We build battery winding lines. Changing one electrode roll takes a crane and two people, so we need a roll loader and unloader, together with the two-roll shaftless turret that it feeds.

1. We need 20 sets a year, at a build cost of at most 150,000 euros each.
2. Rolls weigh up to 1,000 kg with core and measure up to 560 mm diameter by 1,060 mm web. Cores are 1,350 mm long, 170 mm outside, 152.4 mm bore.
3. A guided vehicle brings and fetches rolls. Its overhanging front is 1,000 mm wide and 120 mm above the floor, and reaches 800 mm in. Its wheels stay 150 mm outside. It lowers the core's axis from 1,350 to 1,200 mm, within 10 mm sideways, and leaves 70 mm of each core end free.
4. Centre the core within 2 mm and read the code near its end, whatever its angle.
5. The web line fixes the turret's axis: 1,385 mm high, 1,980 mm behind the front face. A half turn may take 25 s.
6. From the vehicle's departure to a gripped roll: 90 s. One change every 15 minutes, round the clock.
7. Losing power or air must not drop or release a roll.
8. The front must meet ISO 13855. Our fence closes the rear.
9. The set must fit 5.2 m width, 3.9 m depth and 2.9 m height, and weigh at most 5,500 kg.
10. Clean room, 15 to 30 °C; no moving drive above an open web. Supplies: three-phase 220 V, 24 V, dry air at 5 bar.
11. Leave 450 x 600 x 900 mm left of the turret for our winding drive, and mounts for two web rollers with 30 mm shafts.
12. Add an overhead frame with two free front flanges, 2,520 mm apart, for M16 on a 184 mm square. It carries only itself.
13. We saw, cut, bend, weld, machine, grind and paint. Suppliers cast, forge, mould, extrude, harden and plate.

The designer's answer:

**What a 1,000 kg roll asks for**

The turret's arm decides where the roll ends up. Two 560 mm rolls need more than 280 mm of arm. I take 340 mm, which leaves 120 mm between them. The new roll's axis then lies 1,640 mm behind the front face. With the set-down place at 440 mm, the loader must carry 1,200 mm.

The core rests at 1,243 mm and is gripped at 1,385 mm. The load cases are:

- lifting the roll and a cradle of about 120 kg: 1,120 x 9.81 = 11 kN
- pushing a full roll sideways on its supports
- turning the turret with only one roll: 1,000 x 9.81 x 0.34 = 3.3 kN m

**Getting past the vehicle**

| Choice | Option | Result |
|---|---|---|
| Transfer | overhead gantry | loses: hoist and rails would run above the open web |
| | swinging arm | loses: even pivoted midway, 9.81 kN x 0.6 m = 5.9 kN m at its pivot |
| | floor shuttle with lift | chosen: the load goes straight down |
| Slides | one in the middle | loses: it fills the vehicle's bay |
| | one each side | chosen: 1,260 mm between the beds |
| Lift | scissor | loses: a 1.2 m arm closed to 0.12 m needs about 110 kN of push |
| | two screw jacks | chosen: the screws hang down through the deck |
| Frame | cast beds | loses: patterns for 20 sets a year work against the cost aim |
| | welded tube, local faced pads | chosen |

The sensor guards and their screw heads leave 1,166 mm for the 1,000 mm vehicle. A cable duct crosses the front under its overhang, with its lid at 74 mm. The cradle is 1,207 mm wide and passes between the wheels' end screws with 23 mm a side, so it can fetch a resting roll from below.

**Carrying the roll 1,200 mm**

Each slide has two size 30 rails and four blocks. The carriage, cradle and roll weigh about 1,620 kg, or 2 kN on average for each of eight blocks rated at 38.7 kN. The deck's bending, 1.5 kN m at most on blocks 140 mm apart, can add 5.4 kN to each inner one. The buffers allow 1,226 mm.

Acceleration at 0.5 m/s² needs 810 N, and friction at 0.01 another 160 N. Each 750 W servo gives 2.4 N m x 3 x 2π / 0.020 m = 2.3 kN, about 1.9 kN after losses. At 250 mm/s the screw turns at 750 rpm and the motor at 2,250 rpm. Gearing the two servos electronically lets the carriage be squared, at the price of a second driver.

The deck is 38.1 mm plate. Half the lifted load, 5.5 kN, acts 277 mm from the slide's middle: 1.5 kN m. Across the two windows about 207 mm of width remains, so the stress is 30 MPa. The windows save 77 kg.

**Lifting without dropping**

One 1.5 kW servo drives a 2:1 bevel box and two 5:1 jacks with 10 mm lead, so 3,000 rpm gives 50 mm/s. The lift takes 11 kN x 0.05 m/s = 550 W. Sliding screws at 30% efficiency would need 1.8 kW, so the jacks have ball screws. These can run back, so the motor has a brake: the load puts 11,000 x 0.010 / 2π / 10 = 1.8 N m on it, and it holds 8 N m.

The jacks stand on the core's line. Four 30 mm hardened rods in long bushes with dry liners take the pitching when the carriage brakes. The lift covers 1,095 to 1,395 mm. A 560 mm roll in the acetal-lined V clears the cradle floor by 10 mm. Laid straight across the middle, 22 mm above that floor, the core sensor's lead would reach 14 mm into the roll. So it runs along the front tube and round the cheek's rib. At its nearest, 75 mm beside the roll's axis and 283 mm below it, √(75² + 283²) - 280 - 2 = 11 mm remain.

**Centring and finding the code**

Four 130 mm wheels, in pairs 210 mm apart, carry the core from 15 to 40 mm inside its ends. This tolerates the vehicle's 10 mm error. The wheels' normal forces add up to 9.81 / 0.714 = 13.7 kN. A 125 mm cylinder at 5 bar gives 6.1 kN, about 5.8 kN after losses, and skids the roll up to a friction of 0.42. The two discs stop 1,352 mm apart, so the core is centred within 1 mm and still turns.

With a rolling arm of 0.5 mm, turning asks 13.7 kN x 0.0005 m x (1 + 65/85) = 12 N m at the wheels. The drive is held to 31 N m, for the belts' sake.

**Turret, drive room and overhead frame**

Each chuck slides on a 140 mm quill. Half a roll, 4.9 kN, acts 344 mm beyond the inner bush: 1.7 kN m, or 8 MPa. Two cylinders pull with 4.5 kN. The chuck's 8 degree ramp lifts a roll offered up to 4 mm low.

With two rolls and an estimated 1.6 t of turret, a trunnion takes 18 kN. The 308 mm from pillow block to flange gives 5.5 kN m, or 30 MPa in the 124 mm neck. The trunnion is turned in one with its flange, so its neck needs no weld. The gearmotor gives 4.5 kN m against 3.3 kN m.

Two walls and a hood beyond the left column, on the side away from the turret, house the winding drive. The overhead frame is 150 mm tube, kept 22 mm above the guard frame's eye bolts to save height.

**Pieces at twenty sets a year**

| Family | Material | Process and what it asks |
|---|---|---|
| Bases, guard frame, overhead frame | S235 tube | saw, drill, weld; mostly square cuts, bushes where a wall is too thin for M10 |
| Deck, cradle | S235 | plasma or saw, weld; the deck has raised pads, so only these are faced; the cradle's V is milled |
| Slide bases | S235 bright flat | grind, drill, ream |
| Saddles, bridges, pedestals | aluminium 6061-T6 | mill from plate; no patterns |
| Axles, wheels, quills | C45 | turn; quills ground and chromed |
| Trunnions, barrels | S355 | turn; piloted joints |
| Guard panels | polycarbonate, 5 mm | rout; 7.5 mm holes for M5, so the sheet can grow |
| Slide covers; belt guards | 304; DC01 | laser, bend |
| Cradle pads, pusher discs | acetal | mill; turn |
| Sensor rails, frames of the clear cases | 6063-T6 profile | saw, drill |

Chucks, jacks, screws, rails, reducers, servos, cylinders, rotary unions and safety sensors are bought.

**Leads, assembly and service**

The lift's leads run in an energy chain beside the right slide. Motor cables have their own plug box; signals end in a terminal box. Turret air and switch signals pass through a union with slip ring on each trunnion. The chucks' valves sit ahead of the valve that dumps the pushers' air.

1. Weld, face and paint the bases; level and anchor them; bolt in the cross ties.
2. Build the slides on a bench, screw them down, and clock the second parallel to the first.
3. Run the finished carriage in from the rear.
4. Fit the wheel pedestals and pushers, then the guard frame.
5. Fit the panels, valves and light curtain.
6. Set the turret in line with the cradle, then raise the overhead frame. The cables come last.

The clear cases come off with screws. A slide cover runs through its saddle, so it has to be drawn out lengthwise. The belts are tightened on the drive plate's slots.

**Check against the brief**

| Need | Verdict |
|---|---|
| 150,000 euros | not costed: the parts list must be priced before release; welded stock, local facing and bought chucks serve it |
| Roll and core | 560 mm met on paper, with 10 mm under the roll; full load to be tested |
| Vehicle | met: 73 mm a side with the vehicle 10 mm off, 46 mm over the duct |
| Centring; code | 1 mm if friction stays below 0.42; friction and reading to be tested |
| Turret axis; half turn | axis met, 1,385 mm high and 1,980 mm back; half turn 20 s plus ramps, to be timed |
| 90 s | 58 s of motion, of which 31 s is a full turn for the code; ramps and the reset by hand to be timed |
| Every 15 minutes | to be tested: with two transfers a change, 0.4 m each, the dry liners slide about 28 km a year |
| Power or air loss | brake holds the lift; detented valves, a check valve and end locks hold the chucks; the turret's brake must hold 3.3 kN m with one roll, and its torque is still to be specified; to be tested |
| ISO 13855 | missed on paper, see below |
| Size | met: 4.70 x 3.49 x 2.61 m; within 3.9 m of depth the curtain can go 0.9 m forward |
| Mass | met by estimate: 4,700 kg |
| Clean room | slides covered, no drive above the web; particle count to be tested |
| Temperature; supplies | 15 to 30 °C not shown, the bought parts' ratings must be checked; supplies met: 220 V servos, 24 V controls, cylinder forces taken at 5 bar |
| Drive room, roller mounts, flanges | met: 553 x 700 x 1,070 mm free above the skids; two pairs of mounts for 30 mm shafts; flanges 2,520 mm apart, M16 on a 184 mm square |

The light curtain is the main weak spot. At the set-down place the carriage comes within 129 mm of it. At a hand speed of 2 m/s that leaves at most 0.06 s for everything to stop. Travel is held to 50 mm/s there, but before release the stopping time must be measured and the curtain moved forward to the distance that ISO 13855 then asks. The floor this opens behind it must be closed at the sides and always watched.

The carriage's tray also crosses the bay sensors' beams, so they are muted while it is in the bay; the curtain never is. At the rear buffer only 31 mm remains between cradle and turret tie, so the controller lets the turret turn only while the travel encoders place the carriage at the set-down place, 600 mm short of the turning rolls. The carriage may leave that place only while the turret stands still. The model doesn't have the curtain's changes yet: it still shows the light curtain close to the front, and it lacks the closed sides and the watching of the floor behind it.

design.py (build123d, millimetres) builds the pieces and their assembly, and ends with product, the parts list, where each made piece names the folder of its shop programs. Its other words: bodies: what moves as one, the first standing still; joins: how the copies of a body hold; joints: a tree, each at 0 in the pose drawn; flexible: thin and springy; stops: copies that meet at the end of a range; couples: gears, screws, belts and cables; cables: drawn only; order: each copy with the way it comes from, and how far; show: about six seconds of the product at work; stands: false if it is held, hung or bolted down; mounted: what a wall, door or bench holds; prop: only held or worked on; carries: the load of its use; yearly: how many are made in a year; spec: the ratings, loads, sizes and flows of such a product; drives: what moves each axis; tools: tool points with their payload; tolerances: datums, sizes and fits that matter, by piece. Part 1 of 5:

FILE: design.py
"""Electrode roll loader and unloader, with the turret of the winder that it serves.

x runs along the core, y from the front face to the winder, z up from the floor.
"""
import math
from collections import defaultdict
from contextlib import contextmanager

from build123d import *


X, Y, Z = Vector(1, 0, 0), Vector(0, 1, 0), Vector(0, 0, 1)
HANDS = {-1: "left", 1: "right"}


def pair(half, middle=0):
    return (middle - half, middle + half)


def grid(firsts, seconds):
    return [(a, b) for a in firsts for b in seconds]


def square(side):
    return grid(pair(side / 2), pair(side / 2))


def circle(d, count, start=45):
    turns = [math.radians(start + 360 * k / count) for k in range(count)]
    return [(d / 2 * math.cos(a), d / 2 * math.sin(a)) for a in turns]


def about(centres, spots):
    return [(a + u, b + v) for a, b in centres for u, v in spots]


# Metric screws: pitch, clearance hole, counterbore; heads to ISO 4762 and ISO 7380 (diameter, height, key)
PITCH = {3: 0.5, 4: 0.7, 5: 0.8, 6: 1, 8: 1.25, 10: 1.5, 12: 1.75, 16: 2, 20: 2.5, 24: 3, 27: 3}
CLEAR = {3: 3.4, 4: 4.5, 5: 5.5, 6: 6.6, 8: 9, 10: 11, 12: 13.5, 16: 17.5, 20: 22, 24: 25}
SINK = {3: 5.8, 5: 9.5, 6: 11, 8: 14.5, 10: 17.5, 12: 19.5}
CAP_HEAD = {3: (5.5, 3, 2.5), 4: (7, 4, 3), 5: (8.5, 5, 4), 6: (10, 6, 5), 8: (13, 8, 6), 10: (16, 10, 8), 12: (18, 12, 10), 16: (24, 16, 14), 20: (30, 20, 17)}
BUTTON_HEAD = {4: (7.6, 2.2, 2.5), 5: (9.5, 2.75, 3), 6: (10.5, 3.3, 4), 10: (17.5, 5.5, 6)}
KEYS = {14: (5, 5, 3), 19: (6, 6, 3.5), 20: (6, 6, 3.5), 22: (8, 7, 4), 25: (8, 7, 4), 100: (28, 16, 10)}  # DIN 6885 by shaft: width, height, depth
LEAD_IN, SEAL_LEAD_IN = 0.5, (1, 4)  # the second, deep and long, on what enters a seal or a lining
PILOT_L, PILOT_PLAY, DOWEL_FIT = 8, 0.06, 0.02
BEARING_BORE, BEARING_D, BEARING_W = 25, 52, 15  # 6205 and 7205
TIGHT_SHAFT = BEARING_BORE + 0.01  # k5 in the ring that turns; the ring that stands lies in H7
SHOULDER_D, RELIEF_D = 32, 44  # each bears on one ring only

# Sheet and plate as stocked
THIN, SHEET, THICK, PLATE_6, PLATE_10, PLATE_16, PLATE_19, PLATE_25, PLATE_38, PANE = 1.52, 1.9, 3.04, 6.35, 9.53, 15.88, 19.05, 25.4, 38.1, 5
BEND_R, THICK_BEND_R = 2, 4
PANE_HOLE = 7.5  # lets the polycarbonate grow

# Portal
TUBE, TUBE_WALL, TUBE_R = 75, 5, 6
WELD_BUSH_D, WELD_BUSH_L = 18, 16  # h11 bar, welded in and dressed flush: the thread for M10 in a tube wall
FACE = TUBE / 2
HALF_WIDTH, FRAME_PITCH = 1300, 600
BAY, DEPTH = FRAME_PITCH - TUBE, 2 * FRAME_PITCH + TUBE
FRAME_Y = [FACE + k * FRAME_PITCH for k in range(3)]
POST_X, INSIDE_X, LEG_X, SHELF_X, ROOF_TIE_X = HALF_WIDTH - FACE, HALF_WIDTH - TUBE, 1017.5, 730, 425
BASE_Z, BED_Z, SHELF_Z, ROOF_Z = 95, 310, 820, 2275
TAB_T, PAD_T = 10, 16
POST_Z = (SHELF_Z + TAB_T, ROOF_Z - TAB_T)
SIDE_RAIL_Z = (880, 1562, POST_Z[1] - FACE)
TAB_BOLTS, TAB_REACH = grid([-60], pair(18)), 80
BRACE_LEG, BRACE_PLATE, BRACE_BOLTS = 480, (-60, 95), grid([77], pair(18))
BRACE_REACH = TAB_T + BRACE_LEG
COVER_HOLE_Z, COVER_HOLE_IN = (355, 550), 22
CORNER_HOLE_Z = (BASE_Z + FACE + COVER_HOLE_IN, SHELF_Z - FACE - COVER_HOLE_IN)
PANEL_L, SIDE_PANEL_H, SKIRT_H, ROOF_PANEL_W = 1240, 670, 570, 800
SIDE_PANEL_Z, SKIRT_Z, ROOF_PANEL_X = (1220, 1895), 495, (-810, 0, 810)
HATCH, HATCH_AT, HATCH_SCREWS = (320, 180), (260 - FRAME_Y[1], 2100 - SIDE_PANEL_Z[1]), grid(pair(145), pair(75))
PANEL_ROWS, PANEL_EDGE = (-FRAME_PITCH, 0, FRAME_PITCH), 90
ANCHOR, ANCHOR_BOLTS, LEVELLING = (110, 195, 12), grid([0], (135, 170)), 10  # its slot lets a base go up or down so far
FOOT_PLATE = 100
CURTAIN_X, CURTAIN_Y, CURTAIN_Z, CURTAIN_W = 1278, -45, (150, 1780), 35
CURTAIN_BRACKET, CURTAIN_SCREWS = (65, 40, 4), grid([0], (18, 32))
BUTTON_PLATE, BUTTON_PLATE_SCREWS = (-17, 200, 530), grid([0], pair(SIDE_PANEL_H / 2 - PANEL_EDGE))  # outside each front post
STOP_AT, RESET_AT, STOP_SCREWS = (160, 130), (160, -10), grid([0], pair(42))
BRACE_TAB_AT, BRACE_TAB_SCREWS = (1022, 1984), grid(pair(15), [22])
SERVICE_X, SERVICE_Z = (LEG_X + POST_X) / 2, sum(COVER_HOLE_Z) / 2
SERVICE_SCREWS = grid(pair(POST_X - COVER_HOLE_IN - SERVICE_X), [z - SERVICE_Z for z in COVER_HOLE_Z])
VALVE_AT, CHUCK_VALVE_AT, VALVE_SCREWS = (-15, 135), (-15, -75), grid(pair(55), [0])
REGULATOR_AT, REGULATOR_SCREWS, AIR_MAIN = (70, -130), grid([-24], (-10, 62)), (30, 22)
WIRING_PLATE, WIRING_PLATE_SCREWS = (-30, 980, 335, 735), grid((0, FRAME_PITCH), COVER_HOLE_Z)  # along the right shelf legs
TERMINAL_L, MOTOR_BOX_L, WIRING_BOX, TERMINAL_AT, MOTOR_BOX_AT = 400, 300, (200, 120), (345, 600), (820, 600)
DUCT_W, DUCT_H, DUCT_SLOT_PITCH = 70, 72, 26
DUCT_X, DUCT_Y, DUCT_LID_L, SIDE_DUCT_L, SIDE_LID_L = (-1080, 880), -60, 1130, 600, 500

# Slides: x from a slide's middle; heights from the top of its base
SLIDE_X, SLIDE_W, SLIDE_H = 805, 290, 157
SLIDE_L = 2150
BED_X = pair(137.5, SLIDE_X)
BED_FACE = BED_X[0] - FACE
BED_PAD_W, BED_PAD_L, BED_PAD_T = 40, 960, 14  # two on each rail
SLIDE_BASE_W, SLIDE_BASE_T = 345, 17  # bright flat, ground parallel; its screws draw it flat on the faced pads
TAIL_Y = SLIDE_L - FACE - THICK
CROSS_TIE_Y, CROSS_PLATE, CROSS_BOLTS = (FRAME_Y[2], TAIL_Y), (150, 12), grid(pair(58), pair(20))
SLIDE_FLOOR = BED_Z + BED_PAD_T + SLIDE_BASE_T
BASE_SCREW_X, BASE_SCREW_PITCH = 134, 390
BASE_SCREW_Y = [100 + BASE_SCREW_PITCH * k for k in range(6)]
RAIL_X, RAIL_Y, RAIL_L, RAIL_PITCH, BLOCK_H = 70, 1032, 1840, 80, 45  # size 30 profile rail
RAIL_SCREWS = grid([0], [RAIL_PITCH * k for k in range(-11, 12)])
RAIL_W, DOWEL, DOWEL_X = 28, (6, 20), pair(30)
RAIL_DOWELS = grid([RAIL_X + (RAIL_W + DOWEL[0]) / 2], [RAIL_Y + 5 * RAIL_PITCH * k for k in range(-2, 3)])  # the master rail lies against them
BLOCKS, BLOCK_SCREWS = grid(pair(RAIL_X), pair(220)), square(40)
SADDLE_W, SADDLE_L, SADDLE_T, RISER_T = 250, 560, 25, 20
RISER_X, RISER_SCREW_Y = (SADDLE_W - RISER_T) / 2, (-240, 0, 240)
SCREW_H, SCREW_D, SCREW_LEAD, SCREW_L, SCREW_SHOULDER_Y = 107, 32, 20, 1900, 1995
NUT_D, NUT_SCREWS = 50, circle(65, 4)  # DIN 69051 flanged nut
NUT_HOUSING, NUT_HOUSING_SCREWS = (116, 60, 70), grid(pair(46), pair(17))
BEARING_BLOCK_W, BEARING_BLOCK_H, BLOCK_FOOT_X, FOOT_SCREW_X = 120, 148, (-45, -15, 15, 45), pair(42)
FLOATING_Y, FIXED_Y, RETAINER_SCREWS = (70, 100), (1966, 2024), circle(70, 4)
RETAINER_Y = SCREW_SHOULDER_Y + 2 * BEARING_W  # the bearings stand proud of their block, so that the retainer clamps them
BUFFER_D, BUFFER_L, BUFFER_H = 40, 40, BLOCK_H + SADDLE_T / 2
END_T, WALL_FOOT, WALL_LIP = 15, 26, 15
WALL_SCREWS = grid([SLIDE_W / 2 + 17], (-900, -300, 300, 900))
COVER_W, COVER_LIP, COVER_SCREW_X = 198, 35, pair(70)
COVER_BAR, BAR_SCREW_X = 20, (-108, -30, 30, 108)
LIMIT_Y, LIMIT_H, DOG_Y = (175, 715, 1428), 110, -235
TRAVEL_RATIO = 3
BAY_SENSOR_Y, BAY_SENSOR_Z, BAY_SCREW_Y, BAY_GUARD = 580, 293, pair(220), (42, 32, 3, 540)
PLUG_BRACKET, PLUG_BRACKET_AT, PLUG_BRACKET_SCREWS = (25, 30, 3), (245, 240), grid(pair(10), [19])
TROUGH_Y, TROUGH, TROUGH_L, TROUGH_SCREWS = 1350, (45, 45, 3), 740, grid(pair(330), [30])
POWER_D, SIGNAL_D, SENSOR_D, READER_LEAD_D, AIR_D, CHUCK_AIR_D, MULTI_TUBE_D = 11, 7, 4, 10, 8, 6, 20
CHAIN, CHAIN_INSIDE, CHAIN_PITCH, CHAIN_GUIDE = (37, 35), 25, 46, (50, 40, 4, TROUGH_L)  # energy chain
CHAIN_FLOOR, CHAIN_Z, CHAIN_GUIDE_SCREWS = (CHAIN[1] - CHAIN_INSIDE) / 2, BED_Z + CHAIN_GUIDE[2], (-270, 40, 350)
CLEAT_X, CLEAT_L, CLEAT_SCREWS, TROUGH_CLEAT_Y, DECK_CLEAT_Y = 605, 70, grid([0], pair(22)), 1015, 0
LOOP_WAYS = [(POWER_D, -5, 15), (SIGNAL_D, 6, 15), *((SENSOR_D, 4.8 * k, 26) for k in range(-2, 3))]  # diameter, x and height in the chain

# Carriage: x and y from its middle
CARRIAGE_Y, DECK_TOP, DECK = 1150, 588, (1860, 640, PLATE_38)
DECK_Z = DECK_TOP - DECK[2]
DECK_PAD_T, JACK_PAD, GEARBOX_PAD, BRIDGE_PAD = 6, (120, 500), (30, 130), (50, 480)  # welded to the deck and then faced
DECK_SEAT, BRIDGE_TOP = DECK_TOP + DECK_PAD_T, DECK_Z - DECK_PAD_T
SEAT_T = DECK_SEAT - DECK_Z
TRAVEL = (FLOATING_Y[1] + BUFFER_L + SADDLE_L / 2 - CARRIAGE_Y, FIXED_Y[0] - BUFFER_L - SADDLE_L / 2 - CARRIAGE_Y)
LOOP_Y = TROUGH_CLEAT_Y + 55 - TRAVEL[0] / 2  # where the chain bends
RISER_H = BRIDGE_TOP - SLIDE_FLOOR - BLOCK_H - 2 * SADDLE_T
DECK_SCREW_X, DECK_SCREW_Y = pair(70), pair(200)
DECK_SCREWS = grid(DECK_SCREW_X, DECK_SCREW_Y)
BOX_L, BOX_W, BOX_H, BOX_WALL = 1310, 600, 130, 12
BOX_SCREW_X = (-640, -200, 200, 640)
GUIDE_X, GUIDE_Y, ROD_D, ROD_SOCKET = 528, 190, 30, 15
GUIDES = grid(pair(GUIDE_X), pair(GUIDE_Y))
GUIDE_H, GUIDE_PILOT, BUSH_L, BUSH_FLANGE = 118, 58, 123, 10
BUSH_LINER_L = 50  # a liner in each end of a plain bush: they hold the roll upright when the carriage brakes
GUIDE_OUTSIDE = [(55.5, -71, -20), (GUIDE_PILOT - PILOT_PLAY, -20, 0), (110, 0, 14), (74, 14, GUIDE_H)]  # diameter, from, to
GUIDE_INSIDE = [(47, -71, 26), (45, 26, GUIDE_H)]
GUIDE_SCREWS, BUSH_SCREWS = circle(94, 4), circle(60, 4)
ROD_COVER_D, ROD_COVER_WALL, ROD_COVER_L, ROD_COVER_SCREW = 60, 2, 300, 13
LIFT, STOP_RING_H = (-100, 200), 20
WORM_Y, WORM_H, LINE_D, LINE_X = -45, 52, 20, (105, 418)
BEVEL_RATIO, WORM_RATIO, JACK_LEAD = 2, 5, 10
GEARBOX_SCREW_X, GEARBOX_SCREW_Y = pair(88), pair(48)
JACK_SCREWS, GEARBOX_SCREWS, RAM_SCREWS = grid(pair(42), pair(88)), grid(GEARBOX_SCREW_X, GEARBOX_SCREW_Y), circle(66, 4)
TRAY_Z, TRAY, HANGERS, HANGER_THREAD_L = 225, (1150, 600, 25), grid(pair(563), pair(275)), 16
SENSOR_RAIL_X, SENSOR_RAIL_Z, LIFT_SENSOR_Z = 348, (442, 784), (497, 693, 754)
SENSOR_RAIL_SCREW_Z, SPARE_RAIL_X = pair(9, DECK_Z + 19), (-390, -325)
SENSOR_SCREWS, SENSOR_T, SENSOR_SUNK, TAG_SCREWS, LIFT_SENSOR_X = grid(pair(12.5), [0]), 12, 4, grid([0], pair(10)), 37
FLAG_RAIL_X, FLAG_RAIL_Y, FLAG_RAIL_Z, FLAG_SCREWS = 435, -331, (484, 905), grid([0], pair(140))
# The flag covers both upper sensors, and leaves one of them 5 mm before each stop
FLAG_ENDS = (LIFT_SENSOR_Z[1] - LIFT[1] + 5, LIFT_SENSOR_Z[2] - LIFT[0] - 5)
FLAG_Z = sum(FLAG_ENDS) / 2
FLAG_SIDES = (-32.5, 11)  # from its screws; the sensors see only its edge, so it runs close by them
DECK_EARTH = (CLEAT_X + LOOP_WAYS[-1][1], -170)
CLIP_BORE, CLIP_BAND = {"Small": SENSOR_D + 0.2, "Medium": 20, "Large": 30}, 1.5
CLIP_OFF = {size: d / 2 + 10 for size, d in CLIP_BORE.items()}  # from the screw to the cable
LIFT_LOOP_X, LIFT_LOOP_Y, LIFT_LOOP_H = 310, -267, 45

# Cradle: heights from its underside
CRADLE_Z, CRADLE_W, CRADLE_H, END_BEAM_W = 842, 440, 60, 100
CHEEK_X = GUIDE_X + END_BEAM_W / 2
CORE_D, CORE_BORE, CORE_L, CORE_Z = 170, 152.4, 1350, 1195  # 6 inch core
VEE_SLOPE, VEE_HALF, VEE_PAD, VEE_PAD_AT, VEE_SCREWS = 30, 80, (74, 25, 12), 50, grid(pair(26), [0])
VEE_ROOT = CORE_Z - CRADLE_Z - (CORE_D / 2 + VEE_PAD[2]) / math.cos(math.radians(VEE_SLOPE))
VEE_TIP = VEE_ROOT + VEE_HALF * math.tan(math.radians(VEE_SLOPE))
RIB_Y, CORE_SENSOR_H, VEE_RELIEF, CHEEK_CLAMPS = 105, 205, 14, grid(pair(60), (100, 180))
FLAG_PLATE, FLAG_PLATE_SCREWS = (105, 60, 10), grid(pair(30), pair(15))
ROD_Z = (DECK_SEAT + GUIDE_H + BUSH_FLANGE - BUSH_L - LIFT[1] - STOP_RING_H, CRADLE_Z + ROD_SOCKET)

# Stations: y from the core's axis; on a pedestal x from its inner face, heights from the top of its base
STATION_Y, STATION_HALF, STATION_T = 440, 265, 14
STATION_Z = SHELF_Z + STATION_T
PEDESTAL_BASE, PEDESTAL_T, PEDESTAL_H, PEDESTAL_TOP = (240, 490, 22), 50, 325, 145
PEDESTAL_Z = STATION_Z + PEDESTAL_BASE[2]
PEDESTAL_BOLTS, UPRIGHT_SCREWS = grid((70, 118, 166, 214), pair(226)), grid([PEDESTAL_T / 2], (-210, -70, 70, 210))
GUSSET_Y, GUSSET_T, GUSSET = 180, 20, [(0, 0), (145, 0), (145, 40), (36, 190), (0, 190)]
GUSSET_SCREW_H, GUSSET_SCREW_X = (40, 100, 160), (50, 115)
WHEEL_D, WHEEL_Y, WHEEL_H = 130, 105, 280
AXLES = grid(pair(WHEEL_Y), [WHEEL_H])
RESTING_Z = PEDESTAL_Z + WHEEL_H + math.sqrt(((WHEEL_D + CORE_D) / 2) ** 2 - WHEEL_Y**2)
PUSHER_Z = round(RESTING_Z)
WHEEL_OUTSIDE, WHEEL_INSIDE = [(WHEEL_D, -95, -70)], [(BEARING_BORE, -95, -70)]
BOSS_OUTSIDE, BOSS_INSIDE, BOSS_SCREWS = [(80, -65, 0), (BEARING_D - 0.06, 0, 35)], [(BEARING_D, -65, -50), (RELIEF_D, -50, 35)], circle(67, 4)
IDLE_AXLE = [(BEARING_BORE - 0.03, -94.5, -70), (SHOULDER_D, -70, -65), (TIGHT_SHAFT, -65, 49.5)]
DRIVE_AXLE = [*IDLE_AXLE[:2], (TIGHT_SHAFT, -65, 99.5)]
AXLE_KEYS, AXLE_KEY_L = (-82.5, 75), 20
AXLE_SPACER_L, DISC_SPACER_L, SPACER_BORE = 85, 15, 26
PULLEY_TEETH, BELT_PITCH, BELT_L, BELT_W, BELT_X = 40, 5, 650, 15, (64, 86)
PULLEY_D = PULLEY_TEETH * BELT_PITCH / math.pi - 1.14
BELT_SPAN = (BELT_L - PULLEY_TEETH * BELT_PITCH) / 2
TURNER_H, TURNER_X, TURNER_RATIO = WHEEL_H - round(math.sqrt(BELT_SPAN**2 - WHEEL_Y**2)), 116, 200
TAKE_UP, DRIVE_POSTS, BELT_CASE_W = 5, grid(pair(85), pair(45, TURNER_H)), 294
HOOD_DIP, BELT_HOOD_SCREWS, SLOT_PANE_SCREWS = (68, 294), grid((16, 36), pair(89)), grid([0], pair(48))
REDUCER_PILOT, REDUCER_SCREWS = 60, circle(70, 4)  # size 80 planetary reducer
BEAM_BRACKET, BEAM_PIVOT, BEAM_PITCH, BEAM_H, BEAM_SKEW = (35, 85, 4), 22, 28, 68, 10  # the beam crosses the core on the slant
BEAM_SCREWS = about([(BEAM_PIVOT, 0)], circle(BEAM_PITCH, 2, 90 - BEAM_SKEW))
SMALL_TUBE, SMALL_WALL, SMALL_R = 60, 5, 6
STAND_X, STAND_W, STAND_Z, STAND_T = (887, 1222), 300, 1145, 12
STAND_MID, STAND_L = sum(STAND_X) / 2, STAND_X[1] - STAND_X[0]
STAND_LEG_X, STAND_LEG_Y = (1015, STAND_X[1] - SMALL_TUBE / 2 - THICK), (STAND_W - SMALL_TUBE) / 2
STAND_LEG_Z = (STATION_Z + PLATE_10, STAND_Z - STAND_T - SMALL_TUBE)
STAND_BOLTS, STAND_HOLES = grid((1005, 1150), pair(172)), grid([35], pair(77))
GROMMET_D, STAND_BUNDLE_Z = 25, STAND_LEG_Z[1] - 35
GUARD_SCREW_Z, GUARD_SCREW_OFF = (885, 995, STAND_LEG_Z[1] + SMALL_TUBE / 2), 14
GUARD_SCREWS = grid([STAND_LEG_X[0] - GUARD_SCREW_OFF], GUARD_SCREW_Z)
MOTOR_COVER_SCREWS = grid((STAND_LEG_X[0] + GUARD_SCREW_OFF, STAND_LEG_X[1] - GUARD_SCREW_OFF), GUARD_SCREW_Z)
CYLINDERS = {125: (136, 120, 38, 110, 60, 27, 43), 80: (94, 128, 43, 72, 45, 34, 46)}  # by bore: width, length, cap, screws, collar, its height, rod shoulder
CYLINDER_SCREW, PISTON_RODS = {125: 12, 80: 10}, {125: (32, 27, 2, 54), 80: (25, 20, 1.5, 40)}  # rod ends to ISO 4395: rod, thread, pitch, its length
PUSHER_X, PUSHER_BORE, PUSHER_STROKE = 950, 125, 90
CORE_PLAY = 1  # from each end of the core to a disc or a chuck's collar, when the pistons are at their ends
PUSHER_FEET_X = (PUSHER_X, PUSHER_X + CYLINDERS[PUSHER_BORE][1] + PUSHER_STROKE + PLATE_6)
FOOT_BOLTS, FOOT_R = grid([-42], pair(38)), 8
SPINDLE_THREAD_L, SPINDLE_OUTSIDE = 34, [(60, 0, 60), (SHOULDER_D, 60, 62), (TIGHT_SHAFT, 62, 106.5)]
DISC_SEAT = BEARING_D - 0.08  # press fit in acetal
DISC_OUTSIDE, DISC_INSIDE = [(CORE_D, 62, 117)], [(DISC_SEAT, 62, 77), (RELIEF_D, 77, 92), (DISC_SEAT, 92, 117)]
SPINDLE_AT = PUSHER_X - PUSHER_STROKE - DISC_OUTSIDE[0][2] - CORE_L / 2 - CORE_PLAY
PROFILE, PROFILE_SLOT, SLIM_SLOT = 30, (6.2, 3, 12, 9.2), (5.2, 1.8, 9, 5.6)  # T-slots: mouth, lip, width, depth
CASE_H = 435
CASE_POSTS = grid(pair((STAND_L - PROFILE) / 2), pair((STAND_W - PROFILE) / 2))
CASE_RAIL_H, CASE_TIE_H, CASE_SCREW_X, PANE_SCREW_H = (15, CASE_H - 15), CASE_H - 27, pair(80), (60, CASE_H - 60)
READER_Z, READER_Y, READER_NUT_H, READER_TILT = 1445, 18, (20, 75), 40  # over the core's axis, looking down at its bare end
READER_AT, READER_SCREWS, LINK_BOX_AT, LINK_BOX_SCREWS = (-113, 41), grid([20], pair(14)), (-94, 188), grid(pair(46), [0])

# Turret of the winder: on its plates x along the arms, z outward from the inner face
TURRET_X, TURRET_Y, TURRET_Z, TURRET_T, ARM = 1000, 1980, 1385, 50, 340
TURRET_CORNERS = [(510, 270), (180, 615)]
CHUCKS, TIES = grid(pair(ARM), [0]), grid([0], pair(ARM))
TIE_D, TIE_WALL, TIE_FLANGE, TIE_SCREWS, TIE_DOWEL = 165, 6, (195, 24), circle(110, 4), (20, 60)
ROLLERS, ROLLER_SCREWS = grid([0], pair(525)), grid([0], pair(30))
CHUCK_FLANGE_D, CHUCK_FLANGE_T, FLANGE_SUNK = {-1: 340, 1: 260}, 25, {-1: 0, 1: 11}
FLANGE_SCREWS = {side: circle(d - 28, 6, 0) for side, d in CHUCK_FLANGE_D.items()}
SLEEVE_D, QUILL_D, QUILL_BORE, QUILL_PILOT, QUILL_BUSH = 200, 140, 97, 99, (145, 60)
QUILL_GROUND = QUILL_D - 0.06  # with its chrome h8, for wrapped bushes to ISO 3547
FLANGE_INSIDE = [(QUILL_D + 2, -CHUCK_FLANGE_T, -3), (SLEEVE_D, -3, 0)]
SLEEVE_OUTSIDE = [(SLEEVE_D - PILOT_PLAY, -3, 290)]
SLEEVE_INSIDE = [(QUILL_BUSH[0], -3, 57), (QUILL_D + 2, 57, 230), (QUILL_BUSH[0], 230, 290)]
SLEEVE_SCREWS, QUILL_SCREWS = circle(172, 4), circle(118, 4)
CHUCK_STROKE, RAMS = 150, grid([0], pair(265))
RAM_FACE = {-1: 140, 1: TURRET_T + CYLINDERS[80][1] + CHUCK_STROKE}
QUILL_Z = (-135, RAM_FACE[1] + CYLINDERS[80][6] + CHUCK_STROKE)
STOOL = (140, RAM_FACE[-1] - TURRET_T + 10, 10, 110)
COLUMN_X, COLUMN, PLUMMER_X, PLUMMER_H, INDEXER_X = 1800, (400, 6, 12), 1680, 140, 1840
UNION_X, UNION_D, UNION_COLLAR, HOSE_HOLE = 1545, 200, -66, (215, 365)
UNION_SCREWS, STAY_D, STAY_H, STAY_TAB = [(57, 90)], 30, 20, 9  # a union rides on its trunnion, and a rubber stay keeps it from turning
HOSE_HOLES = grid(*map(pair, HOSE_HOLE))
PLUMMER_SCREWS, COLUMN_CAP, COLUMN_CAP_T = grid([0], pair(175)), (430, 440), 25
TORQUE_EYE, TORQUE_BUSH = (330, 45), (60, 70)  # the gear motor rides on its trunnion too; its arm's eye from the cap's middle
# Each trunnion is turned in one with its flange, and is bolted to its plate through a barrel
BARREL_D, BARREL_L, BARREL_BORE, PLATE_PILOT, BARREL_PILOT, HUB_SCREWS = 200, 290, 124, 140, 130, circle(165, 12, 15)
BARREL_OUTSIDE = [(PLATE_PILOT - PILOT_PLAY, -PILOT_L, 0), (BARREL_D, 0, BARREL_L)]
BARREL_INSIDE = [(BARREL_BORE, -PILOT_L, BARREL_L - PILOT_L - 2), (BARREL_PILOT, BARREL_L - PILOT_L - 2, BARREL_L)]
TRUNNION_X, TRUNNION_D, TRUNNION_FLANGE_T, NECK_D, NECK_R = TURRET_X + TURRET_T + BARREL_L, 110, 32, 124, 6
JOURNAL_D, INDEXER_BORE, INDEXER_HUB = TRUNNION_D - 0.03, 100, 184  # h9 for the adapter sleeve
TRUNNION_KEY_AT, TRUNNION_KEY_L = INDEXER_X - TRUNNION_X, 140
NECK_END, JOURNAL_END = UNION_X + UNION_COLLAR - TRUNNION_X, TRUNNION_KEY_AT - INDEXER_HUB / 2
IDLE_TRUNNION = [(BARREL_PILOT - PILOT_PLAY, -PILOT_L, 0), (BARREL_D, 0, TRUNNION_FLANGE_T), (NECK_D, TRUNNION_FLANGE_T, NECK_END), (JOURNAL_D, NECK_END, JOURNAL_END)]
DRIVE_TRUNNION = [*IDLE_TRUNNION, (INDEXER_BORE - 0.03, JOURNAL_END, JOURNAL_END + INDEXER_HUB - 0.5)]
SOLE, SKID_X, HOUSING_X, HOUSING_TOP = (520, 446), (1550, 2550), (1600, 2310), 1180
SKID_LUG, SKID_LUG_W, SKID_ANCHOR, SKID_ANCHOR_X, SKID_BOLTS = (90, 115, 12), 110, (90, 140, 12), 2400, grid(pair(30), pair(18, 75))
HOOD_X, HOOD_Z, HOOD_SCREWS = (2288, 2555), (270, 1578), grid([2299], (320, 720, 1120))

# Overhead frame of the line. It reaches out from two anchored columns, and its front flanges are spare
GANTRY, GANTRY_L, GANTRY_Z, GANTRY_Y = (150, 4.5, 9), 2670, 2452, (315, 2825)
GANTRY_X = (GANTRY_L - GANTRY[0]) / 2
GANTRY_HOLE_X, GANTRY_PAD_X, GANTRY_PLATE, GANTRY_BOLTS = (-880, -293, 293, 880), 735, 220, square(184)


# Seats for holes and screws: on the face that looks one way, at spots given in the other two coordinates


def top(z, spots):
    return [Location((x, y, z)) for x, y in spots]


def under(z, spots):
    return [Location((x, y, z), (180, 0, 0)) for x, y in spots]


def east(x, spots):
    return [Location((x, y, z), (0, 90, 0)) for y, z in spots]


def west(x, spots):
    return [Location((x, y, z), (0, -90, 0)) for y, z in spots]


def front(y, spots):
    return [Location((x, y, z), (90, 0, 0)) for x, z in spots]


def back(y, spots):
    return [Location((x, y, z), (-90, 0, 0)) for x, z in spots]


# Features

CENTRE = [(0, 0)]
CUT = Mode.SUBTRACT
RISING, SINKING = (Align.CENTER, Align.CENTER, Align.MIN), (Align.CENTER, Align.CENTER, Align.MAX)


def slab(x, y, z, mode=Mode.ADD):
    """A box. Each size is (from, to), or one number: centred in x and y, from 0 in z."""
    spans = [s if isinstance(s, tuple) else pair(s / 2) for s in (x, y)] + [z if isinstance(z, tuple) else (0, z)]
    with Locations(tuple(sum(s) / 2 for s in spans)):
        Box(*(abs(b - a) for a, b in spans), mode=mode)


def boss(seats, d, height):
    with Locations(*seats):
        Cylinder(d / 2, height, align=RISING)


def drill(seats, d, depth):
    with Locations(*seats):
        Cylinder(d / 2, depth, align=SINKING, mode=CUT)


def rod(d, z0, z1, mode=Mode.ADD):
    with Locations((0, 0, z0)):
        Cylinder(d / 2, z1 - z0, align=RISING, mode=mode)


def clear(seats, m, depth, sunk=0):
    drill(seats, CLEAR[m], depth)
    if sunk:
        drill(seats, SINK[m], sunk)


def tap_through(seats, m, depth):
    drill(seats, m, depth)


def tap(seats, m, depth, pitch=None):
    """A blind thread; its core hole runs three pitches further."""
    pitch = pitch or PITCH[m]
    drill(seats, m, depth)
    drill(seats, round(m - pitch, 1), depth + 3 * pitch)


def seat(seats, d, depth):
    """A bored fit with its lead-in."""
    drill(seats, d, depth)
    with Locations(*seats):
        Cone(d / 2, d / 2 + LEAD_IN, LEAD_IN, align=SINKING, mode=CUT)


def ream(seats, d, depth, tight=False):
    """A hole that a dowel is pressed into, or slides in."""
    drill(seats, d + (-DOWEL_FIT if tight else DOWEL_FIT), depth)


def outline(points, plane=Plane.XY):
    with BuildSketch(plane) as sketch:
        with BuildLine():
            Polyline(*points, close=True)
        make_face()
    return sketch.sketch


def rounded(w, h, r, spots=CENTRE, plane=Plane.XY):
    with BuildSketch(plane) as sketch:
        with Locations(*spots):
            RectangleRounded(w, h, r)
    return sketch.sketch


def hexagon(flats, z=0):
    with BuildSketch(Plane.XY.offset(z)) as sketch:
        RegularPolygon(flats / 2, 6, major_radius=False)
    return sketch.sketch


def oval(length, width, plane=Plane.XY):
    with BuildSketch(plane) as sketch:
        SlotOverall(length, width)
    return sketch.sketch


def box_section(side=TUBE, wall=TUBE_WALL, r=TUBE_R):
    with BuildSketch() as sketch:
        RectangleRounded(side, side, r)
        RectangleRounded(side - 2 * wall, side - 2 * wall, r - wall, mode=CUT)
    return sketch.sketch


def small_section():
    return box_section(SMALL_TUBE, SMALL_WALL, SMALL_R)


def angle_bar(section, length):
    """Legs along x and z, the length along y."""
    x, z, wall = section
    slab((0, x), length, wall)
    slab((0, wall), length, z)


def channel_bar(width, height, wall, length):
    """The back on z = 0, the length along x."""
    slab(length, width, height)
    slab(length, width - 2 * wall, (wall, height), CUT)


def bolt_slots(bolts):
    """The upright slots of an anchor as (y, middle, length), one for each pair of bolts."""
    return [(y, (low + high) / 2, high - low + 2 * LEVELLING + CLEAR[10]) for (y, low), (_, high) in zip(bolts[::2], bolts[1::2])]


def slotted_anchor(section, length, bolts):
    angle_bar(section, length)
    for y, z, slot in bolt_slots(bolts):
        extrude(oval(slot, CLEAR[10], Plane(east(0, [(y, z)])[0])), section[2], mode=CUT)
    clear(top(section[2], [(section[0] - 32, 0)]), 16, section[2])


def folded(points, t, plane, r=BEND_R):
    """The section of a sheet bent at right angles; the metal lies left of the line through the points."""
    line = [Vector(p) for p in points]
    ways = [(b - a).normalized() for a, b in zip(line, line[1:])]
    lefts = [Z.cross(w) * t for w in ways]
    other = [line[0] + lefts[0], *(p + a + b for p, a, b in zip(line[1:], lefts, lefts[1:])), line[-1] + lefts[-1]]
    with BuildSketch(plane) as sketch:
        with BuildLine():
            Polyline(*line, *other[::-1], close=True)
        make_face()
        for k in range(1, len(line) - 1):
            inner, outer = (other[k], line[k]) if ways[k - 1].cross(ways[k]).Z > 0 else (line[k], other[k])
            fillet(sketch.vertices().sort_by_distance(outer)[0], r + t)
            fillet(sketch.vertices().sort_by_distance(inner)[0], r)
    return sketch.sketch


def contour(steps, bore=False):
    """(radius, z) along a turned surface, with a lead-in on each edge that stands out."""
    points, way = [], 1 if bore else -1
    for k, (d, z0, z1) in enumerate(steps):
        starts, ends = (not 0 <= n < len(steps) or way * (steps[n][0] - d) > 0 for n in (k - 1, k + 1))
        points += [(d / 2 + way * LEAD_IN, z0), (d / 2, z0 + LEAD_IN)] if starts else [(d / 2, z0)]
        points += [(d / 2, z1 - LEAD_IN), (d / 2 + way * LEAD_IN, z1)] if ends else [(d / 2, z1)]
    return points


def turned(outside, inside=()):
    within = contour(inside, bore=True) if inside else [(0, outside[0][1]), (0, outside[-1][2])]
    return outline(contour(outside) + within[::-1], Plane.XZ)


def tapered_ends(d, z0, z1):
    """(radius, z) along a rod that is pushed through seals."""
    deep, long = SEAL_LEAD_IN
    return [(d / 2 - deep, z0), (d / 2, z0 + long), (d / 2, z1 - long), (d / 2 - deep, z1)]


def key_seat(d, z):
    """The floor of a keyway that opens toward +x in a shaft along z."""
    return Location((d / 2 - KEYS[d][2], 0, z), (0, 90, 0))


def keyway(d, z, length, mode=CUT):
    extrude(oval(length, KEYS[d][0], Plane(key_seat(d, z))), KEYS[d][1], mode=mode)


def keyway_reach(d):
    return d / 2 + KEYS[d][1] - KEYS[d][2] + 0.3


def keyed_bore(d, z0, z1):
    rod(d, z0, z1, CUT)
    slab((0, keyway_reach(d)), KEYS[d][0], (z0, z1), CUT)


def slotted(w, h, slot):
    """The outline of a T-slot profile w by h, with a slot in each h of its sides."""
    mouth, lip, wide, deep = slot
    half = [(mouth / 2, 0), (mouth / 2, lip), (wide / 2, lip), (wide / 2, deep - (wide - mouth) / 2), (mouth / 2, deep)]
    groove, points = [(-u, v) for u, v in half] + half[::-1], []
    for (c, s), length, out in zip(((1, 0), (0, 1), (-1, 0), (0, -1)), (w, h, w, h), (h / 2, w / 2, h / 2, w / 2)):
        side = [(1 - length / 2, 0), *((h * (k + 0.5) - length / 2 + u, v) for k in range(length // h) for u, v in groove), (length / 2 - 1, 0)]
        points += [(c * u - s * (v - out), s * u + c * (v - out)) for u, v in side]
    return points


def panel_screws(width):
    return grid(PANEL_ROWS, pair(width / 2 - PANEL_EDGE))


def box_screws(length):
    return grid(pair(length / 2 - 20), (-WIRING_BOX[0] / 2 - 35, WIRING_BOX[0] / 2 + 15))


def bush_seats(piece):
    """Where a tube has weld bushes."""
    roof = [(y, POST_X + x) for x, y in TAB_BOLTS] + [(y, INSIDE_X - BRACE_REACH - x) for x, y in BRACE_BOLTS]
    anchor = east(FACE, about([(0, -BASE_Z)], ANCHOR_BOLTS))
    return {"Lower post": anchor,
            "Tail stub": anchor,
            "Housing skid": east(GANTRY[0] / 2, [(z - GANTRY[0] / 2, SKID_ANCHOR_X - SKID_X[0] + y) for y, z in SKID_BOLTS]),
            "Upper post": west(-FACE, [(y, ROOF_Z - BRACE_REACH - x - POST_Z[0]) for x, y in BRACE_BOLTS]),
            "Shelf tie": east(FACE, [(y, POST_X + x - SHELF_X - TUBE) for x, y in TAB_BOLTS]),
            "Roof beam": west(-FACE, [(y, side * z) for y, z in roof for side in HANDS])}[piece]


def clip_seat(piece):
    """Where a piece carries a cable clip; the cable lies toward -x of the seat."""
    return {"Box lid": top(PLATE_6, [(LIFT_LOOP_X, LIFT_LOOP_Y + CLIP_OFF["Small"])])[0] * Rot(0, 0, 90),
            "Cradle tube": east(SMALL_TUBE / 2, [(CRADLE_H / 2 - LIFT_LOOP_H + CLIP_OFF["Small"], LIFT_LOOP_X)])[0] * Rot(0, 0, 90),
            "Shelf leg": back(FACE, [(COVER_HOLE_IN, COVER_HOLE_Z[1] - BASE_Z - TUBE)])[0],
            "Stand leg": west(-SMALL_TUBE / 2, [(0, STAND_BUNDLE_Z - STAND_LEG_Z[0] - CLIP_OFF["Medium"])])[0] * Rot(0, 0, 180),
            "Stand rail": west(-SMALL_TUBE / 2, [(0, STAND_HOLES[0][0] + CLIP_OFF["Large"])])[0]}[piece]


def vee_seats():
    """Where the two pads lie on a cradle cheek."""
    return [Pos(PLATE_25 / 2, 0, VEE_ROOT) * Rot(0, 0, turn) * Rot(0, -VEE_SLOPE, 0) * Pos(VEE_PAD_AT, 0, 0) for turn in (90, -90)]


# Portal. Tubes run along z; their +x face looks outward.


def make_lower_post():
    with BuildPart() as piece:
        extrude(box_section(), SHELF_Z - BASE_Z)
        drill(bush_seats("Lower post"), WELD_BUSH_D, TUBE_WALL)
        with Locations((0, 0, -BASE_Z)):
            tap_through(east(FACE, grid([0], pair(SKIRT_H / 2 - PANEL_EDGE, SKIRT_Z))), 5, TUBE_WALL)
            spots = grid([-COVER_HOLE_IN], COVER_HOLE_Z + CORNER_HOLE_Z) + [(CURTAIN_X - POST_X, CURTAIN_Z[0] - h) for _, h in CURTAIN_SCREWS]
            tap_through(front(-FACE, spots) + back(FACE, spots), 5, TUBE_WALL)
    return piece.part


def make_upper_post():
    with BuildPart() as piece:
        extrude(box_section(), POST_Z[1] - POST_Z[0])
        drill(bush_seats("Upper post"), WELD_BUSH_D, TUBE_WALL)
        with Locations((0, 0, -POST_Z[0])):
            tap_through(east(FACE, about(grid([0], SIDE_PANEL_Z), grid([0], pair(SIDE_PANEL_H / 2 - PANEL_EDGE)))), 5, TUBE_WALL)
            spots = about([(CURTAIN_X - POST_X, CURTAIN_Z[1])], CURTAIN_SCREWS)
            tap_through(front(-FACE, spots) + back(FACE, spots), 5, TUBE_WALL)
    return piece.part


def make_shelf_leg():
    with BuildPart() as piece:
        extrude(box_section(), SHELF_Z - BASE_Z - 2 * TUBE)
        heights = [z - BASE_Z - TUBE for z in COVER_HOLE_Z]
        spots = grid([COVER_HOLE_IN], heights)
        tap_through(front(-FACE, spots) + back(FACE, spots) + east(FACE, grid([0], heights)), 5, TUBE_WALL)
    return piece.part


def make_base_tie():
    with BuildPart() as piece:
        extrude(box_section(), INSIDE_X - BED_X[0] - FACE)
        clear(west(-FACE, [(0, BED_X[1] - BED_X[0] - FACE)]), 16, TUBE_WALL)
        spot = [(COVER_HOLE_IN, BED_X[1] - BED_X[0] - FACE - COVER_HOLE_IN)]
        tap_through(front(-FACE, spot) + back(FACE, spot), 5, TUBE_WALL)
    return piece.part


def make_rear_tie():
    with BuildPart() as piece:
        extrude(box_section(), BED_X[1] - BED_X[0] - TUBE)
    return piece.part


def make_long_stub():
    with BuildPart() as piece:
        extrude(box_section(), BED_Z - BASE_Z - TUBE)
        spot = [(COVER_HOLE_IN, CORNER_HOLE_Z[0] - BASE_Z)]
        tap_through(front(-FACE, spot) + back(FACE, spot), 5, TUBE_WALL)
    return piece.part


def make_tail_stub():
    with BuildPart() as piece:
        extrude(box_section(), BED_Z - BASE_Z - TUBE)
        drill(bush_seats("Tail stub"), WELD_BUSH_D, TUBE_WALL)
    return piece.part


def make_cross_tie():
    with BuildPart() as piece:
        extrude(box_section(), BED_FACE - PAD_T - CROSS_PLATE[1], both=True)
    return piece.part


def make_cross_tie_plate():
    with BuildPart() as piece:
        slab(CROSS_PLATE[0], TUBE, CROSS_PLATE[1])
        clear(top(CROSS_PLATE[1], CROSS_BOLTS), 10, CROSS_PLATE[1])
    return piece.part


def make_cross_tie_pad():
    with BuildPart() as piece:
        slab(CROSS_PLATE[0], TUBE, PAD_T)
        tap_through(top(PAD_T, CROSS_BOLTS), 10, PAD_T)
    return piece.part


def make_short_stub():
    with BuildPart() as piece:
        extrude(box_section(), BED_Z - BASE_Z - 2 * TUBE)
    return piece.part


def make_bay_rail():
    with BuildPart() as piece:
        extrude(box_section(), BAY)
    return piece.part


def make_shelf_tie():
    with BuildPart() as piece:
        extrude(box_section(), INSIDE_X - SHELF_X - TUBE)
        drill(bush_seats("Shelf tie"), WELD_BUSH_D, TUBE_WALL)
        spot = [(-COVER_HOLE_IN, LEG_X + COVER_HOLE_IN - SHELF_X - TUBE)]
        tap_through(front(-FACE, spot) + back(FACE, spot), 5, TUBE_WALL)
    return piece.part


def make_shelf_rail():
    with BuildPart() as piece:
        extrude(box_section(), DEPTH - 2 * THICK)
    return piece.part


def make_outer_bed_rail():
    with BuildPart() as piece:
        extrude(box_section(), SLIDE_L - 2 * THICK)
    return piece.part


def make_inner_bed_rail():
    with BuildPart() as piece:
        extrude(box_section(), SLIDE_L - 2 * THICK)
        spots = [(BAY_SENSOR_Z - BED_Z, BAY_SENSOR_Y + y) for y in BAY_SCREW_Y] + [(-h, TROUGH_Y + y) for y, h in TROUGH_SCREWS]
        spots += [(z - BED_Z, y) for y, z in about([PLUG_BRACKET_AT], PLUG_BRACKET_SCREWS)]
        with Locations((FACE, 0, -THICK)):
            tap_through(front(-FACE, spots) + back(FACE, spots), 5, TUBE_WALL)
    return piece.part


def make_bed_pad():
    with BuildPart() as piece:
        slab(BED_PAD_W, BED_PAD_L, BED_PAD_T)
        tap_through(top(BED_PAD_T, grid([0], (0, *pair(BASE_SCREW_PITCH)))), 10, BED_PAD_T)
    return piece.part


def make_weld_bush():
    with BuildPart() as piece:
        rod(WELD_BUSH_D, -WELD_BUSH_L, 0)
        tap_through(top(0, CENTRE), 10, WELD_BUSH_L)
    return piece.part


def make_tube_cap():
    with BuildPart() as piece:
        extrude(rounded(TUBE, TUBE, TUBE_R), THICK)
    return piece.part


def make_bed_cap():
    with BuildPart() as piece:
        add(make_tube_cap())
        tap_through(top(THICK, [(COVER_HOLE_IN, COVER_HOLE_IN)]), 5, THICK)
    return piece.part


def make_foot_plate():
    with BuildPart() as piece:
        extrude(rounded(FOOT_PLATE, FOOT_PLATE, 3), THICK)
    return piece.part


def make_tapped_pad():
    with BuildPart() as piece:
        slab(TUBE, TUBE, PAD_T)
        tap_through(top(PAD_T, CENTRE), 16, PAD_T)
    return piece.part


def make_front_shelf_sheet():
    with BuildPart() as piece:
        slab((TUBE_R, POST_X - TAB_REACH - SHELF_X - 5), (TUBE_R, STATION_Y - STATION_HALF - 5), THICK)
    return piece.part


def make_rear_shelf_sheet():
    with BuildPart() as piece:
        slab((TUBE_R, POST_X - TAB_REACH - SHELF_X - 5), (5, DEPTH - STATION_Y - STATION_HALF - TUBE_R), THICK)
    return piece.part


def make_station_plate():
    with BuildPart() as piece:
        slab((0, INSIDE_X - SHELF_X - 2), 2 * STATION_HALF, STATION_T)
        extrude(rounded(120, 240, 10, grid([POST_X - TAB_REACH - SHELF_X + 55], pair(276))), STATION_T, mode=CUT)
        tap_through(top(STATION_T, PEDESTAL_BOLTS + about([(-SHELF_X, 0)], STAND_BOLTS)), 10, STATION_T)
    return piece.part


def make_post_plate():
    with BuildPart() as piece:
        slab((-TAB_REACH, FACE), TUBE, TAB_T)
        clear(top(TAB_T, TAB_BOLTS), 10, TAB_T)
    return piece.part


def make_roof_rail():
    with BuildPart() as piece:
        extrude(box_section(), DEPTH - 2 * THICK)
        clear(east(FACE, [(0, y - THICK) for y in FRAME_Y[::2]]), 16, TUBE_WALL)
    return piece.part


def make_roof_beam():
    with BuildPart() as piece:
        extrude(box_section(), INSIDE_X, both=True)
        drill(bush_seats("Roof beam"), WELD_BUSH_D, TUBE_WALL)
        tap_through(east(FACE, [(0, z) for x in ROOF_PANEL_X for z in pair(ROOF_PANEL_W / 2 - PANEL_EDGE, x)]), 5, TUBE_WALL)
    return piece.part


def make_knee_brace():
    with BuildPart() as piece:
        half = BRACE_LEG / math.sqrt(2)
        extrude(box_section(), half + TUBE, both=True)
        for end in (-1, 1):
            split(bisect_by=Plane((0, 0, end * half), z_dir=(-1, 0, -end)))
    return piece.part


def make_brace_plate():
    with BuildPart() as piece:
        slab(BRACE_PLATE, TUBE, TAB_T)
        clear(top(TAB_T, BRACE_BOLTS), 10, TAB_T)
    return piece.part


def make_lamp_tab():
    with BuildPart() as piece:
        angle_bar((35, 35, 3), 52)
        tap_through(east(3, BRACE_TAB_SCREWS), 5, 3)
    return piece.part


def make_anchor_angle():
    with BuildPart() as piece:
        slotted_anchor(ANCHOR, TUBE, ANCHOR_BOLTS)
    return piece.part


def make_anchor_gusset():
    with BuildPart() as piece:
        extrude(outline([(0, 0), (92, 0), (92, 10), (15, 175), (0, 175)], Plane.XZ), PLATE_6 / 2, both=True)
    return piece.part


def make_side_panel():
    with BuildPart() as piece:
        extrude(rounded(PANEL_L, SIDE_PANEL_H, 5), PANE)
        drill(top(PANE, panel_screws(SIDE_PANEL_H)), PANE_HOLE, PANE)
    return piece.part


def make_hatch_panel():
    with BuildPart() as piece:
        add(make_side_panel())
        clear(top(PANE, about([HATCH_AT], HATCH_SCREWS)), 6, PANE)
    return piece.part


def make_hatch_plate():
    with BuildPart() as piece:
        extrude(rounded(*HATCH, 4), PLATE_6)
        tap_through(top(PLATE_6, HATCH_SCREWS), 5, PLATE_6)
    return piece.part


def make_skirt_panel():
    with BuildPart() as piece:
        extrude(rounded(PANEL_L, SKIRT_H, 5), PANE)
        drill(top(PANE, panel_screws(SKIRT_H)), PANE_HOLE, PANE)
    return piece.part


def make_roof_panel():
    with BuildPart() as piece:
        extrude(rounded(PANEL_L, ROOF_PANEL_W, 5), PANE)
        drill(top(PANE, panel_screws(ROOF_PANEL_W)), PANE_HOLE, PANE)
    return piece.part

def make_curtain_bracket():
    with BuildPart() as piece:
        angle_bar(CURTAIN_BRACKET, CURTAIN_W)
        clear(east(CURTAIN_BRACKET[2], CURTAIN_SCREWS), 5, CURTAIN_BRACKET[2])
        clear(top(CURTAIN_BRACKET[2], [(-CURTAIN_Y, 0)]), 6, CURTAIN_BRACKET[2])
    return piece.part


def make_bay_sensor_guard():
    with BuildPart() as piece:
        channel_bar(*BAY_GUARD)
        clear(front(-BAY_GUARD[0] / 2, grid(BAY_SCREW_Y, [18])), 5, BAY_GUARD[0])
    return piece.part


def make_plug_bracket():
    with BuildPart() as piece:
        angle_bar(PLUG_BRACKET, 40)
        clear(east(PLUG_BRACKET[2], PLUG_BRACKET_SCREWS), 5, PLUG_BRACKET[2])
    return piece.part


CHAIN_SCREWS = [TROUGH_CLEAT_Y - TROUGH_Y + y for _, y in CLEAT_SCREWS]


def make_cable_trough():
    with BuildPart() as piece:
        angle_bar(TROUGH, TROUGH_L)
        clear(east(TROUGH[2], TROUGH_SCREWS), 5, TROUGH[2])
        clear(top(TROUGH[2], grid([BED_FACE - CLEAT_X], [*CHAIN_GUIDE_SCREWS, *CHAIN_SCREWS])), 5, TROUGH[2])
    return piece.part


def make_chain_guide():
    with BuildPart() as piece:
        channel_bar(*CHAIN_GUIDE)
        tap_through(under(0, grid([*CHAIN_GUIDE_SCREWS, *CHAIN_SCREWS], [0])), 5, CHAIN_GUIDE[2])
    return piece.part


def make_bay_tray():
    with BuildPart() as piece:
        half = (BAY - PLATE_6) / 2
        extrude(folded([(half, -12), (half, 18), (-half, 18), (-half, -12)], THIN, Plane.YZ), FACE, both=True)
        clear(front(-half, [(COVER_HOLE_IN, 0)]), 6, 2 * half)
    return piece.part


def make_service_plate():
    with BuildPart() as piece:
        extrude(rounded(280, 420, 6), PLATE_6)
        clear(top(PLATE_6, SERVICE_SCREWS), 6, PLATE_6)
        tap_through(top(PLATE_6, about([VALVE_AT, CHUCK_VALVE_AT], VALVE_SCREWS)), 5, PLATE_6)
    return piece.part


def make_wiring_plate():
    with BuildPart() as piece:
        x0, x1, y0, y1 = WIRING_PLATE
        extrude(rounded(x1 - x0, y1 - y0, 6, [((x0 + x1) / 2, (y0 + y1) / 2)]), THICK)
        clear(top(THICK, WIRING_PLATE_SCREWS), 6, THICK)
        tap_through(top(THICK, about([TERMINAL_AT], box_screws(TERMINAL_L)) + about([MOTOR_BOX_AT], box_screws(MOTOR_BOX_L))), 5, THICK)
    return piece.part


def make_button_plate():
    with BuildPart() as piece:
        x0, x1, height = BUTTON_PLATE
        extrude(rounded(x1 - x0, height, 6, [((x0 + x1) / 2, 0)]), PLATE_6)
        clear(top(PLATE_6, BUTTON_PLATE_SCREWS), 5, PLATE_6)
        tap_through(top(PLATE_6, about([STOP_AT, RESET_AT], STOP_SCREWS) + about([REGULATOR_AT], REGULATOR_SCREWS)), 5, PLATE_6)
    return piece.part


# Slides


def foot_screws():
    """Where the end plates and bearing blocks stand on a slide's base."""
    return grid(FOOT_SCREW_X, [END_T / 2]), grid(BLOCK_FOOT_X, (sum(FLOATING_Y) / 2, sum(FIXED_Y) / 2)), grid(FOOT_SCREW_X, [SLIDE_L - END_T / 2])


def foot_dowels():
    """Reamed through the base into both bearing blocks and the motor plate, once these are clocked to the master rail."""
    return grid(DOWEL_X, (sum(FLOATING_Y) / 2, sum(FIXED_Y) / 2, SLIDE_L - END_T / 2))


def block_dowels(span):
    return front(-SCREW_H, grid(DOWEL_X, [(span[1] - span[0]) / 2]))


def make_slide_base():
    with BuildPart() as piece:
        slab(SLIDE_BASE_W, (-4, SLIDE_L + 4), (-SLIDE_BASE_T, 0))
        clear(top(0, grid(pair(BASE_SCREW_X), BASE_SCREW_Y)), 10, SLIDE_BASE_T)
        clear(top(0, sum(foot_screws(), [])), 8, SLIDE_BASE_T)
        ream(top(0, RAIL_DOWELS + foot_dowels()), DOWEL[0], SLIDE_BASE_T, tight=True)
        tap_through(top(0, about(grid(pair(RAIL_X), [RAIL_Y]), RAIL_SCREWS)), 8, SLIDE_BASE_T)
        tap(top(0, [(side * x, SLIDE_L / 2 + y) for x, y in WALL_SCREWS for side in HANDS]), 5, 10)
    return piece.part


def make_saddle():
    with BuildPart() as piece:
        slab(SADDLE_W, SADDLE_L, SADDLE_T)
        clear(top(SADDLE_T, about(BLOCKS, BLOCK_SCREWS)), 8, SADDLE_T, sunk=8.5)
        clear(under(0, grid(pair(RISER_X), RISER_SCREW_Y)), 8, SADDLE_T)
        tap_through(top(SADDLE_T, NUT_HOUSING_SCREWS), 8, SADDLE_T)
    return piece.part


def make_riser():
    with BuildPart() as piece:
        slab(RISER_T, SADDLE_L, RISER_H)
        spots = grid([0], RISER_SCREW_Y)
        tap(top(RISER_H, spots) + under(0, spots), 8, 18)
    return piece.part


def make_bridge():
    with BuildPart() as piece:
        slab(SADDLE_W, SADDLE_L, SADDLE_T)
        clear(top(SADDLE_T, grid(pair(RISER_X), RISER_SCREW_Y)), 8, SADDLE_T, sunk=9)
        tap_through(top(SADDLE_T, DECK_SCREWS), 12, SADDLE_T)
    return piece.part


def make_nut_housing():
    with BuildPart() as piece:
        width, length, height = NUT_HOUSING
        foot = BLOCK_H + SADDLE_T - SCREW_H
        slab(width, (foot, foot + height), pair(length / 2))
        seat(top(length / 2, CENTRE), NUT_D, length)
        tap(top(length / 2, NUT_SCREWS), 8, 16)
        clear(back(foot + height, NUT_HOUSING_SCREWS), 8, height, sunk=25)
    return piece.part


def make_fixed_bearing_block():
    with BuildPart() as piece:
        length = FIXED_Y[1] - FIXED_Y[0]
        slab(BEARING_BLOCK_W, (-SCREW_H, BEARING_BLOCK_H - SCREW_H), length)
        drill(top(length, CENTRE), RELIEF_D, length)
        seat(top(length, CENTRE), BEARING_D, FIXED_Y[1] - SCREW_SHOULDER_Y)
        tap(top(length, RETAINER_SCREWS), 6, 15)
        tap(under(0, [(0, BUFFER_H - SCREW_H)]), 8, 16)
        tap(front(-SCREW_H, grid(BLOCK_FOOT_X, [length / 2])), 8, 16)
        ream(block_dowels(FIXED_Y), DOWEL[0], 12, tight=True)
    return piece.part


def make_floating_bearing_block():
    with BuildPart() as piece:
        length = FLOATING_Y[1] - FLOATING_Y[0]
        slab(BEARING_BLOCK_W, (-SCREW_H, BEARING_BLOCK_H - SCREW_H), length)
        seat(top(length, CENTRE), BEARING_D, length)
        tap(top(length, [(0, BUFFER_H - SCREW_H)]), 8, 16)
        tap(front(-SCREW_H, grid(BLOCK_FOOT_X, [length / 2])), 8, 16)
        ream(block_dowels(FLOATING_Y), DOWEL[0], 12, tight=True)
    return piece.part


def make_bearing_retainer():
    with BuildPart() as piece:
        extrude(rounded(72, 72, 8), PLATE_6)
        drill(top(PLATE_6, CENTRE), RELIEF_D, PLATE_6)
        clear(top(PLATE_6, RETAINER_SCREWS), 6, PLATE_6)
    return piece.part


def make_slide_front_plate():
    with BuildPart() as piece:
        slab(SLIDE_W, END_T, SLIDE_H)
        clear(front(-END_T / 2, grid(BAR_SCREW_X, [SLIDE_H - SHEET - COVER_BAR / 2])), 5, END_T, sunk=6)
        tap(under(0, grid(FOOT_SCREW_X, [0])), 8, 16)
    return piece.part


def make_slide_motor_plate():
    with BuildPart() as piece:
        slab(SLIDE_W, END_T, SLIDE_H - SHEET)
        seat(back(END_T / 2, [(0, SCREW_H)]), REDUCER_PILOT, END_T)
        clear(back(END_T / 2, about([(0, SCREW_H)], REDUCER_SCREWS)), 6, END_T)
        tap(under(0, grid(FOOT_SCREW_X, [0])), 8, 16)
        ream(under(0, grid(DOWEL_X, [0])), DOWEL[0], 12, tight=True)
        tap(top(SLIDE_H - SHEET, grid(COVER_SCREW_X, [0])), 5, 10)
    return piece.part


def make_cover_bar():
    with BuildPart() as piece:
        slab(240, COVER_BAR, pair(COVER_BAR / 2))
        tap(front(-COVER_BAR / 2, grid(BAR_SCREW_X, [0])), 5, 13)
        tap(top(COVER_BAR / 2, grid(COVER_SCREW_X, [0])), 5, 10)
    return piece.part
